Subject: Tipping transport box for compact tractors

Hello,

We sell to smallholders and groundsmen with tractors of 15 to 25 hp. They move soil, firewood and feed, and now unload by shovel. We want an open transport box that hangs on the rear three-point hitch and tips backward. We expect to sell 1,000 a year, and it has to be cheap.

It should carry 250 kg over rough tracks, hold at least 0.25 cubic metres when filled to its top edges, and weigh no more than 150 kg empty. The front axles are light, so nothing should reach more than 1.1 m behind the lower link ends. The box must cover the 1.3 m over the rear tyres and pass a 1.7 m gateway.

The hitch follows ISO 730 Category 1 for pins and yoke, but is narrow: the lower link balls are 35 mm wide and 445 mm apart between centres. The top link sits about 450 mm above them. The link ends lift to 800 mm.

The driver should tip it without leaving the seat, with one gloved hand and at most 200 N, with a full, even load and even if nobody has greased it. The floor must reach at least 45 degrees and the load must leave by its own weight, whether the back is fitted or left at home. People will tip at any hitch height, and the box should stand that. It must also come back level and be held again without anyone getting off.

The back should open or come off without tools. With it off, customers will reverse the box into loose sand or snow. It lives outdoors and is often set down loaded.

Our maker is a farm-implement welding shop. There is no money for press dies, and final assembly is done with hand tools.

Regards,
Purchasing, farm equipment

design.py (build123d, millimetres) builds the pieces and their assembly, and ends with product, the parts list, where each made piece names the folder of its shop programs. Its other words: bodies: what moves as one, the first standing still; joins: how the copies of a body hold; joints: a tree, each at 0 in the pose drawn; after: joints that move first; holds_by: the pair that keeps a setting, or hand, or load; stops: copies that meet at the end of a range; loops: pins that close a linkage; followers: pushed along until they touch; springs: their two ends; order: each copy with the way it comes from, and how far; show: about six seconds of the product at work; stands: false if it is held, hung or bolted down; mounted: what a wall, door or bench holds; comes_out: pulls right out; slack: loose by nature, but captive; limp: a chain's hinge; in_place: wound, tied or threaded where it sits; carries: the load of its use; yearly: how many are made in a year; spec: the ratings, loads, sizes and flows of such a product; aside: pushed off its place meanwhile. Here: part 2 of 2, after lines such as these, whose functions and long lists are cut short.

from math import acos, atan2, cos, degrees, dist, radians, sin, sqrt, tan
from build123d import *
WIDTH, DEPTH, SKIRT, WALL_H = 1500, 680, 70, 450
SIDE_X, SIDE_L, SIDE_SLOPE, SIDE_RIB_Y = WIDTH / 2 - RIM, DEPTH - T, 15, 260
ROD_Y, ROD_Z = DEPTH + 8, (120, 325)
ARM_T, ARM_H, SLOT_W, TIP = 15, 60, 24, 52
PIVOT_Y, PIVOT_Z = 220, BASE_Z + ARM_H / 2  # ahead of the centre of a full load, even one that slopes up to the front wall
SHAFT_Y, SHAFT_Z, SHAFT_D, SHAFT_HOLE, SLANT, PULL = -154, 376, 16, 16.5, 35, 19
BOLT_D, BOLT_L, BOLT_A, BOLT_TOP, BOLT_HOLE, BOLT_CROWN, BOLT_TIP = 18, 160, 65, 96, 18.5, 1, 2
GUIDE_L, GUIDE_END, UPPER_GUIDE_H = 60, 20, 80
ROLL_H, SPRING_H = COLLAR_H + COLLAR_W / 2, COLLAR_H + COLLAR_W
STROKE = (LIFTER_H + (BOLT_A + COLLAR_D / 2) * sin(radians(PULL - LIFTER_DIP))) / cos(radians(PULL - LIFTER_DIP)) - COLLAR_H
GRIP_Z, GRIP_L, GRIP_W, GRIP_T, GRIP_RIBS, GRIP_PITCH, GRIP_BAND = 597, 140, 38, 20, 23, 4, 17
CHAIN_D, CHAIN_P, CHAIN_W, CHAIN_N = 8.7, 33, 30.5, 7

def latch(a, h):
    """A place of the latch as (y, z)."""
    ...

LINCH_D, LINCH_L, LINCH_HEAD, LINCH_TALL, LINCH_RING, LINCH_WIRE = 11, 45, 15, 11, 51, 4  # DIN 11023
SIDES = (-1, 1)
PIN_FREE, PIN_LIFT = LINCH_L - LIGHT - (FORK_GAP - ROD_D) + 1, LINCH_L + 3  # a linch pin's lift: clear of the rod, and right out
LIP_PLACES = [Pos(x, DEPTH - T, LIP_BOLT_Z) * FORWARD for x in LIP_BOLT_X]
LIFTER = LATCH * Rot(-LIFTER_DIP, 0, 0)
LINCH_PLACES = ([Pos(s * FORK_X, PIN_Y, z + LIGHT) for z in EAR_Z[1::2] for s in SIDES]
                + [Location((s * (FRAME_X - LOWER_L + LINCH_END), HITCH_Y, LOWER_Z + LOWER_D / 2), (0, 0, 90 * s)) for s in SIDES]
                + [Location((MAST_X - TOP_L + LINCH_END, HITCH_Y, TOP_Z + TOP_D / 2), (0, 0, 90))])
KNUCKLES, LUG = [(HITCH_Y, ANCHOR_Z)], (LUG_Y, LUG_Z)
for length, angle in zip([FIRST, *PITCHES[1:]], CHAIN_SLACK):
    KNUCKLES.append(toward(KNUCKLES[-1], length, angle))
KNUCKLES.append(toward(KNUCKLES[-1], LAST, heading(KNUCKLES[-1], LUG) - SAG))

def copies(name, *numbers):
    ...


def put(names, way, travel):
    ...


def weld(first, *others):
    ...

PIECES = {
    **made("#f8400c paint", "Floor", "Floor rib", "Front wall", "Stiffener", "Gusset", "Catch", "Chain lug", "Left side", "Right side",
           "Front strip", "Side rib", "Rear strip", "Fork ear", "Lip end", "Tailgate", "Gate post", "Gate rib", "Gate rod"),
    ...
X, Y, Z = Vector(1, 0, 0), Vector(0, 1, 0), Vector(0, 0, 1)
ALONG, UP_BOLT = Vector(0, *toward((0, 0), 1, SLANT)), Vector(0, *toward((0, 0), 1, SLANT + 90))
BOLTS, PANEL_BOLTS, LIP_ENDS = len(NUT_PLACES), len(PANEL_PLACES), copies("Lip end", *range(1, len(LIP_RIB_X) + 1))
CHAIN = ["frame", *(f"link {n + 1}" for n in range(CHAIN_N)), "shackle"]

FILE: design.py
ON_BOLT = {h: [0, *latch(BOLT_A, h)] for h in (ROLL_H, SPRING_H, UPPER_GUIDE_H)}


def bolted(numbers, head_path, nut_path, bolt=("Panel bolt", 0)):
    """Washers, bolts and nuts of one seam."""
    return [{"put": copies(name, *[n + first for n in numbers]), "path": path} for name, first, path in (
        ("Panel washer", 0, head_path), (*bolt, head_path), ("Panel washer", BOLTS, nut_path), ("Panel nut", 0, nut_path))]

def pinned(n):
    """A linch pin drops into its hole, and its ring swings shut."""
    hinge = Plane(LINCH_PLACES[n - 1] * Pos(0, 0, LINCH_TALL / 2))
    return [{"put": copies("Linch pin", n), "path": [Z * 50, Y * 60]},
            {"put": copies("Linch pin ring", n), "turn": {"at": hinge.origin, "axis": hinge.x_dir, "angle": 90}, "path": [Z * 50, Y * 60]}]


def side_weldment(name, n):
    return {"group": name, "steps": [
        {"put": copies(name)}, *[put(copies(strip, n), -Y, SIDE_L + 20) for strip in ("Rear strip", "Side rib", "Front strip")],
        put(copies("Fork ear", *range(4 * n - 3, 4 * n + 1)), Y, 30)]}


product = {
    "name": "Tipping transport box", "yearly": 1000, "pieces": PIECES,
    "bodies": {
        "frame": ["Cross tube-1"],
        "body": [*(f"{n}-1" for n in ("Floor", "Front wall", "Catch", "Chain lug", "Rating plate", "Left side", "Right side", "Scraper lip")),
                 *(c for n in ("Stiffener", "Gusset", "Rivet", "Front strip", "Side rib", "Rear strip", "Pivot pin", "Pin washer", "Split pin") for c in copies(n, 1, 2)),
                 *copies("Floor rib", 1, 2, 3, 4), *copies("Fork ear", *range(1, 9)), *LIP_ENDS, *copies("Lip bolt", *range(1, len(LIP_PLACES) + 1)),
                 *copies("Panel bolt", *range(1, PANEL_BOLTS + 1)), *copies("Panel nut", *range(1, BOLTS + 1)), *copies("Panel washer", *range(1, 2 * BOLTS + 1))],
        "lever": ["Lever-1", "Lever shaft-1", "Lifter-1", "Grip-1"],
        "bolt": ["Locking bolt-1", "Roll pin-1", "Collar-1", "Latch spring-1"],
        "gate": ["Tailgate-1", "Gate rib-1", *copies("Gate post", 1, 2), *copies("Gate rod", 1, 2, 3, 4)],
        **{f"pin {n}": copies("Linch pin", n) for n in range(1, 8)}, **{f"ring {n}": copies("Linch pin ring", n) for n in range(1, 8)},
        **{CHAIN[n]: copies("Chain link", n) for n in range(1, CHAIN_N + 1)}, "shackle": ["Shackle-1", "Shackle pin-1"]},
    "joins": [  # MIG welds, stitched on the panels; their beads are left undrawn
        *weld("Cross tube-1", "Left pocket strap-1", "Right pocket strap-1", *copies("Pocket plate", 1, 2), *copies("Mast plate", 1, 2), *copies("Arm", 1, 2)),
        *weld("Left pocket strap-1", "Pocket plate-1", "Arm-1"), *weld("Right pocket strap-1", "Pocket plate-2", "Arm-2"),
        *weld("Shield-1", *copies("Pocket plate", 1, 2), *copies("Mast plate", 1, 2), *copies("Brace", 1, 2)),
        *(j for n in (1, 2) for j in weld(f"Mast plate-{n}", f"Brace-{n}", f"Anchor boss-{n}", "Lever bracket-1", *copies("Bolt guide", 1, 2), *copies("Lever stop", 1, 2))),
        *weld("Brace-1", "Pocket plate-1"), *weld("Brace-2", "Pocket plate-2"),
        *weld("Arm-1", "Arm boss-1"), *weld("Arm-2", "Arm boss-2"), *weld("Lever shaft-1", "Lever-1", "Lifter-1"),
        *weld("Floor-1", *copies("Floor rib", 1, 2, 3, 4)),
        *weld("Front wall-1", *copies("Stiffener", 1, 2), *copies("Gusset", 1, 2), "Catch-1", "Chain lug-1"),
        *weld("Stiffener-1", "Catch-1", "Chain lug-1"), *weld("Catch-1", "Stiffener-2", "Chain lug-1"),
        *weld("Left side-1", "Front strip-1", "Side rib-1", "Rear strip-1"), *weld("Rear strip-1", *copies("Fork ear", 1, 2, 3, 4)),
        *weld("Right side-1", "Front strip-2", "Side rib-2", "Rear strip-2"), *weld("Rear strip-2", *copies("Fork ear", 5, 6, 7, 8)),
        *weld("Scraper lip-1", *LIP_ENDS), *weld("Tailgate-1", "Gate rib-1", *copies("Gate post", 1, 2)),
        *weld("Gate post-1", *copies("Gate rod", 1, 3)), *weld("Gate post-2", *copies("Gate rod", 2, 4)),
        ["Grip-1", "Lever-1", "press"],
        # The roll pin is 0.5 oversize as sold, and is drawn as it sits
        ["Roll pin-1", "Locking bolt-1", "press"], ["Roll pin-1", "Collar-1", "press"],
    ],
    "joints": [
        {"name": "lever", "type": "hinge", "on": "frame", "moves": "lever", "at": [0, SHAFT_Y, SHAFT_Z], "axis": X, "range": [0, PULL]},
        {"name": "bolt", "type": "slide", "on": "frame", "moves": "bolt", "at": ON_BOLT[ROLL_H], "axis": UP_BOLT, "range": [0, STROKE]},
        # The body tips by its weight and load; the hitch, not a hand, sets it back, by lowering its lip onto the ground
        {"name": "tip", "type": "hinge", "on": "frame", "moves": "body", "at": [0, PIVOT_Y, PIVOT_Z], "axis": -X, "range": [0, TIP],
         "after": {"lever": PULL}, "holds_by": ["Locking bolt-1", "Catch-1"]},
        # A linch pin is locked by its ring, whose ends sit in offset holes so that it snaps shut; they are drawn in line
        *({"name": f"pin {n}", "type": "slide", "on": "body" if n < 5 else "frame", "moves": f"pin {n}", "at": place.position, "axis": Z,
           "range": [0, PIN_LIFT], "comes_out": True, "after": {f"ring {n}": 90}, "holds_by": "hand"}
          for n, place in enumerate(LINCH_PLACES, 1)),
        *({"name": f"ring {n}", "type": "hinge", "on": f"pin {n}", "moves": f"ring {n}", "at": place.position + Z * LINCH_TALL / 2, "axis": Plane(place).x_dir,
           "range": [0, 170]} for n, place in enumerate(LINCH_PLACES, 1)),
        # With the upper pins out too, the gate is drawn off rearward
        {"name": "gate", "type": "hinge", "on": "body", "moves": "gate", "at": [0, ROD_Y, ROD_Z[1]], "axis": X, "slack": True, "range": [0, 150],
         "after": {"ring 1": 90, "ring 2": 90, "pin 1": PIN_FREE, "pin 2": PIN_FREE}, "holds_by": ["Linch pin-1", "Gate rod-1"]},
        # The links also twist and slide in one another
        *({"name": link, "type": "hinge", "on": before, "moves": link, "at": [0, *at], "axis": X, "limp": True, "range": [-110, 110]}
          for before, link, at in zip(CHAIN, CHAIN[1:], KNUCKLES))],
    "loops": [{"between": ["shackle", "body"], "at": [0, *LUG], "axis": X}],
    # The far stop of the tip is the chain, pulled straight, and not two pieces that meet
    "stops": [{"joint": "lever", "at": 0, "between": ["Lifter-1", "Lever stop-1"]}, {"joint": "lever", "at": PULL, "between": ["Lifter-1", "Lever stop-2"]},
              {"joint": "tip", "at": 0, "between": ["Floor-1", "Arm-1"]}],
    # As the body comes back, the catch's ramp lifts the bolt too, with the lever let go
    "followers": [{"joint": "bolt", "between": ["Collar-1", "Lifter-1"], "toward": -1}],
    "springs": [{"copy": "Latch spring-1", "from": ["bolt", ON_BOLT[SPRING_H]], "to": ["frame", ON_BOLT[UPPER_GUIDE_H]]}],
    "order": [  # each weldment is powder coated after its last weld, before anything is pushed, riveted, pinned or bolted on
        {"put": ["Cross tube-1"]},
        *(step for n, s in enumerate(SIDES, 1) for step in (
            {"group": f"mast {n}", "steps": [{"put": copies("Mast plate", n)}, put(copies("Anchor boss", n), X * -s, 30)]}, put([f"@mast {n}"], Z, 30))),
        put(["Shield-1"], -Y, 90), put(["Pocket plate-1"], -X, 70), put(["Pocket plate-2"], X, 70),  # set against the shield's ends
        put(copies("Arm", 1, 2), Y, 60), put(["Arm boss-1"], -X, 40), put(["Arm boss-2"], X, 40),
        put(["Left pocket strap-1"], -X, 80), put(["Right pocket strap-1"], X, 80),
        put(copies("Bolt guide", 1, 2) + copies("Lever stop", 1, 2), -Y, 100), put(copies("Brace", 1, 2), -Y, 90), put(["Lever bracket-1"], -Y, 50),
        put(["Lever shaft-1"], -X, 100), put(["Lifter-1"], -Plane(LIFTER).y_dir, 140), put(["Lever-1"], -X, 30),
        put(["Grip-1"], Z, GRIP_L),
        put(["Collar-1"], ALONG, 90), put(["Latch spring-1"], -ALONG, 90), put(["Locking bolt-1"], UP_BOLT, BOLT_L + 10), put(["Roll pin-1"], ALONG, 90),
        put(["Lower-link pin-1"], -X, 100), put(["Lower-link pin-2"], X, 100), put(["Top-link pin-1"], X, 100), put(["Pin washer-3"], -X, 40),
        *(step for n in (5, 6, 7) for step in pinned(n)),
        {"group": "floor", "steps": [{"put": ["Floor-1"]}, put(copies("Floor rib", 1, 2, 3, 4), -Z, 80)]}, put(["@floor"], Z, 650),
        put(["Pivot pin-1"], -X, 60), put(["Pivot pin-2"], X, 60), put(["Pin washer-1"], X, 30), put(["Pin washer-2"], -X, 30),
        put(copies("Split pin", 1, 2), -Y, 50),  # their legs are opened once they are in

        {"group": "front wall", "steps": [
            {"put": ["Front wall-1"]}, put(["Stiffener-2"], -Z, WALL_H), put(["Stiffener-1"], -Z, WALL_H), put(copies("Gusset", 1, 2), -Z, 30),
            put(["Catch-1"], -Y, 60), put(["Chain lug-1"], -Y, 60), put(["Rating plate-1"], -Y, 50), put(copies("Rivet", 1, 2), -Y, 50)]},
        {"put": ["@front wall"], "path": [Y * 800], "aside": {c: UP_BOLT * STROKE for c in ("Locking bolt-1", "Collar-1", "Roll pin-1")}},  # the bolt is held back
        *bolted(range(9, 13), [Z * 40], [Z * -80]),
        side_weldment("Left side", 1), put(["@Left side"], -X, 80), side_weldment("Right side", 2), put(["@Right side"], X, 80),
        *bolted(range(1, 5), [Z * 40, X * -60], [Z * -80]), *bolted(range(5, 9), [Z * 40, X * 60], [Z * -80]),
        *bolted(range(13, 17), [Y * -70], [Y * 20, X * -60]), *bolted(range(17, 21), [Y * -70], [Y * 20, X * 60]),
        {"group": "lip", "steps": [{"put": ["Scraper lip-1"]}, put(LIP_ENDS, -Z, 90)]},
        put(["@lip"], Y, 60), *bolted(range(21, 27), [Y * -35, Z * -60], [Y * 20, Z * -60], ("Lip bolt", -PANEL_BOLTS)),
        {"group": "gate", "steps": [{"put": ["Tailgate-1"]}, put(["Gate post-1"], -X, 50), put(["Gate post-2"], X, 50),
                                    put(["Gate rib-1"], Y, 60), put(copies("Gate rod", 1, 2, 3, 4), Y, 60)]},
        put(["@gate"], Y, 100), *(step for n in (1, 2, 3, 4) for step in pinned(n)),
        # The shackle is slipped through the chain's last link first and goes in with it, and its pin gets thread locker
        put(["Shackle-1"], -Y, 150), {"put": ["Shackle pin-1"], "path": [X * 45, Z * -150]},
        *({"put": copies("Chain link", n), "in_place": "threaded"} for n in range(CHAIN_N, 0, -1)),
        {"put": ["Anchor bolt-1"], "path": [X * -95, Z * -100, Y * -90]},
        *({"put": [c], "path": [X * 30, Z * -100, Y * -90]} for c in ("Anchor washer-1", "Anchor nut-1"))],
    "show": [{"move": {"ring 1": 90, "ring 2": 90}, "seconds": 0.3}, {"move": {"pin 1": PIN_LIFT, "pin 2": PIN_LIFT}, "seconds": 0.8}, {"move": {"lever": PULL}, "seconds": 0.6},
             {"move": {"tip": TIP - 2, "gate": TIP + 10}, "seconds": 1.8}, {"move": {"tip": 0, "gate": 0}, "seconds": 1.8},
             {"move": {"lever": 0}, "seconds": 0.4}, {"move": {"pin 1": 0, "pin 2": 0}, "seconds": 0.6}],

    "carries": [{"on": ["Floor-1"], "newtons": 3000}],
    # It works hung on the tractor. The three hitch pins slide out to couple it, but are listed as part of the frame
    "stands": False, "mounted": ["Lower-link pin-1", "Lower-link pin-2", "Top-link pin-1"],
    "spec": {"grams": 133000,
             "work": [{"drive": "lever", "by": "hand", "out": "bolt", "travel": 20, "newtons": 700}],
             "loads": [{"joint": "lever", "newtons": 300}]},
}
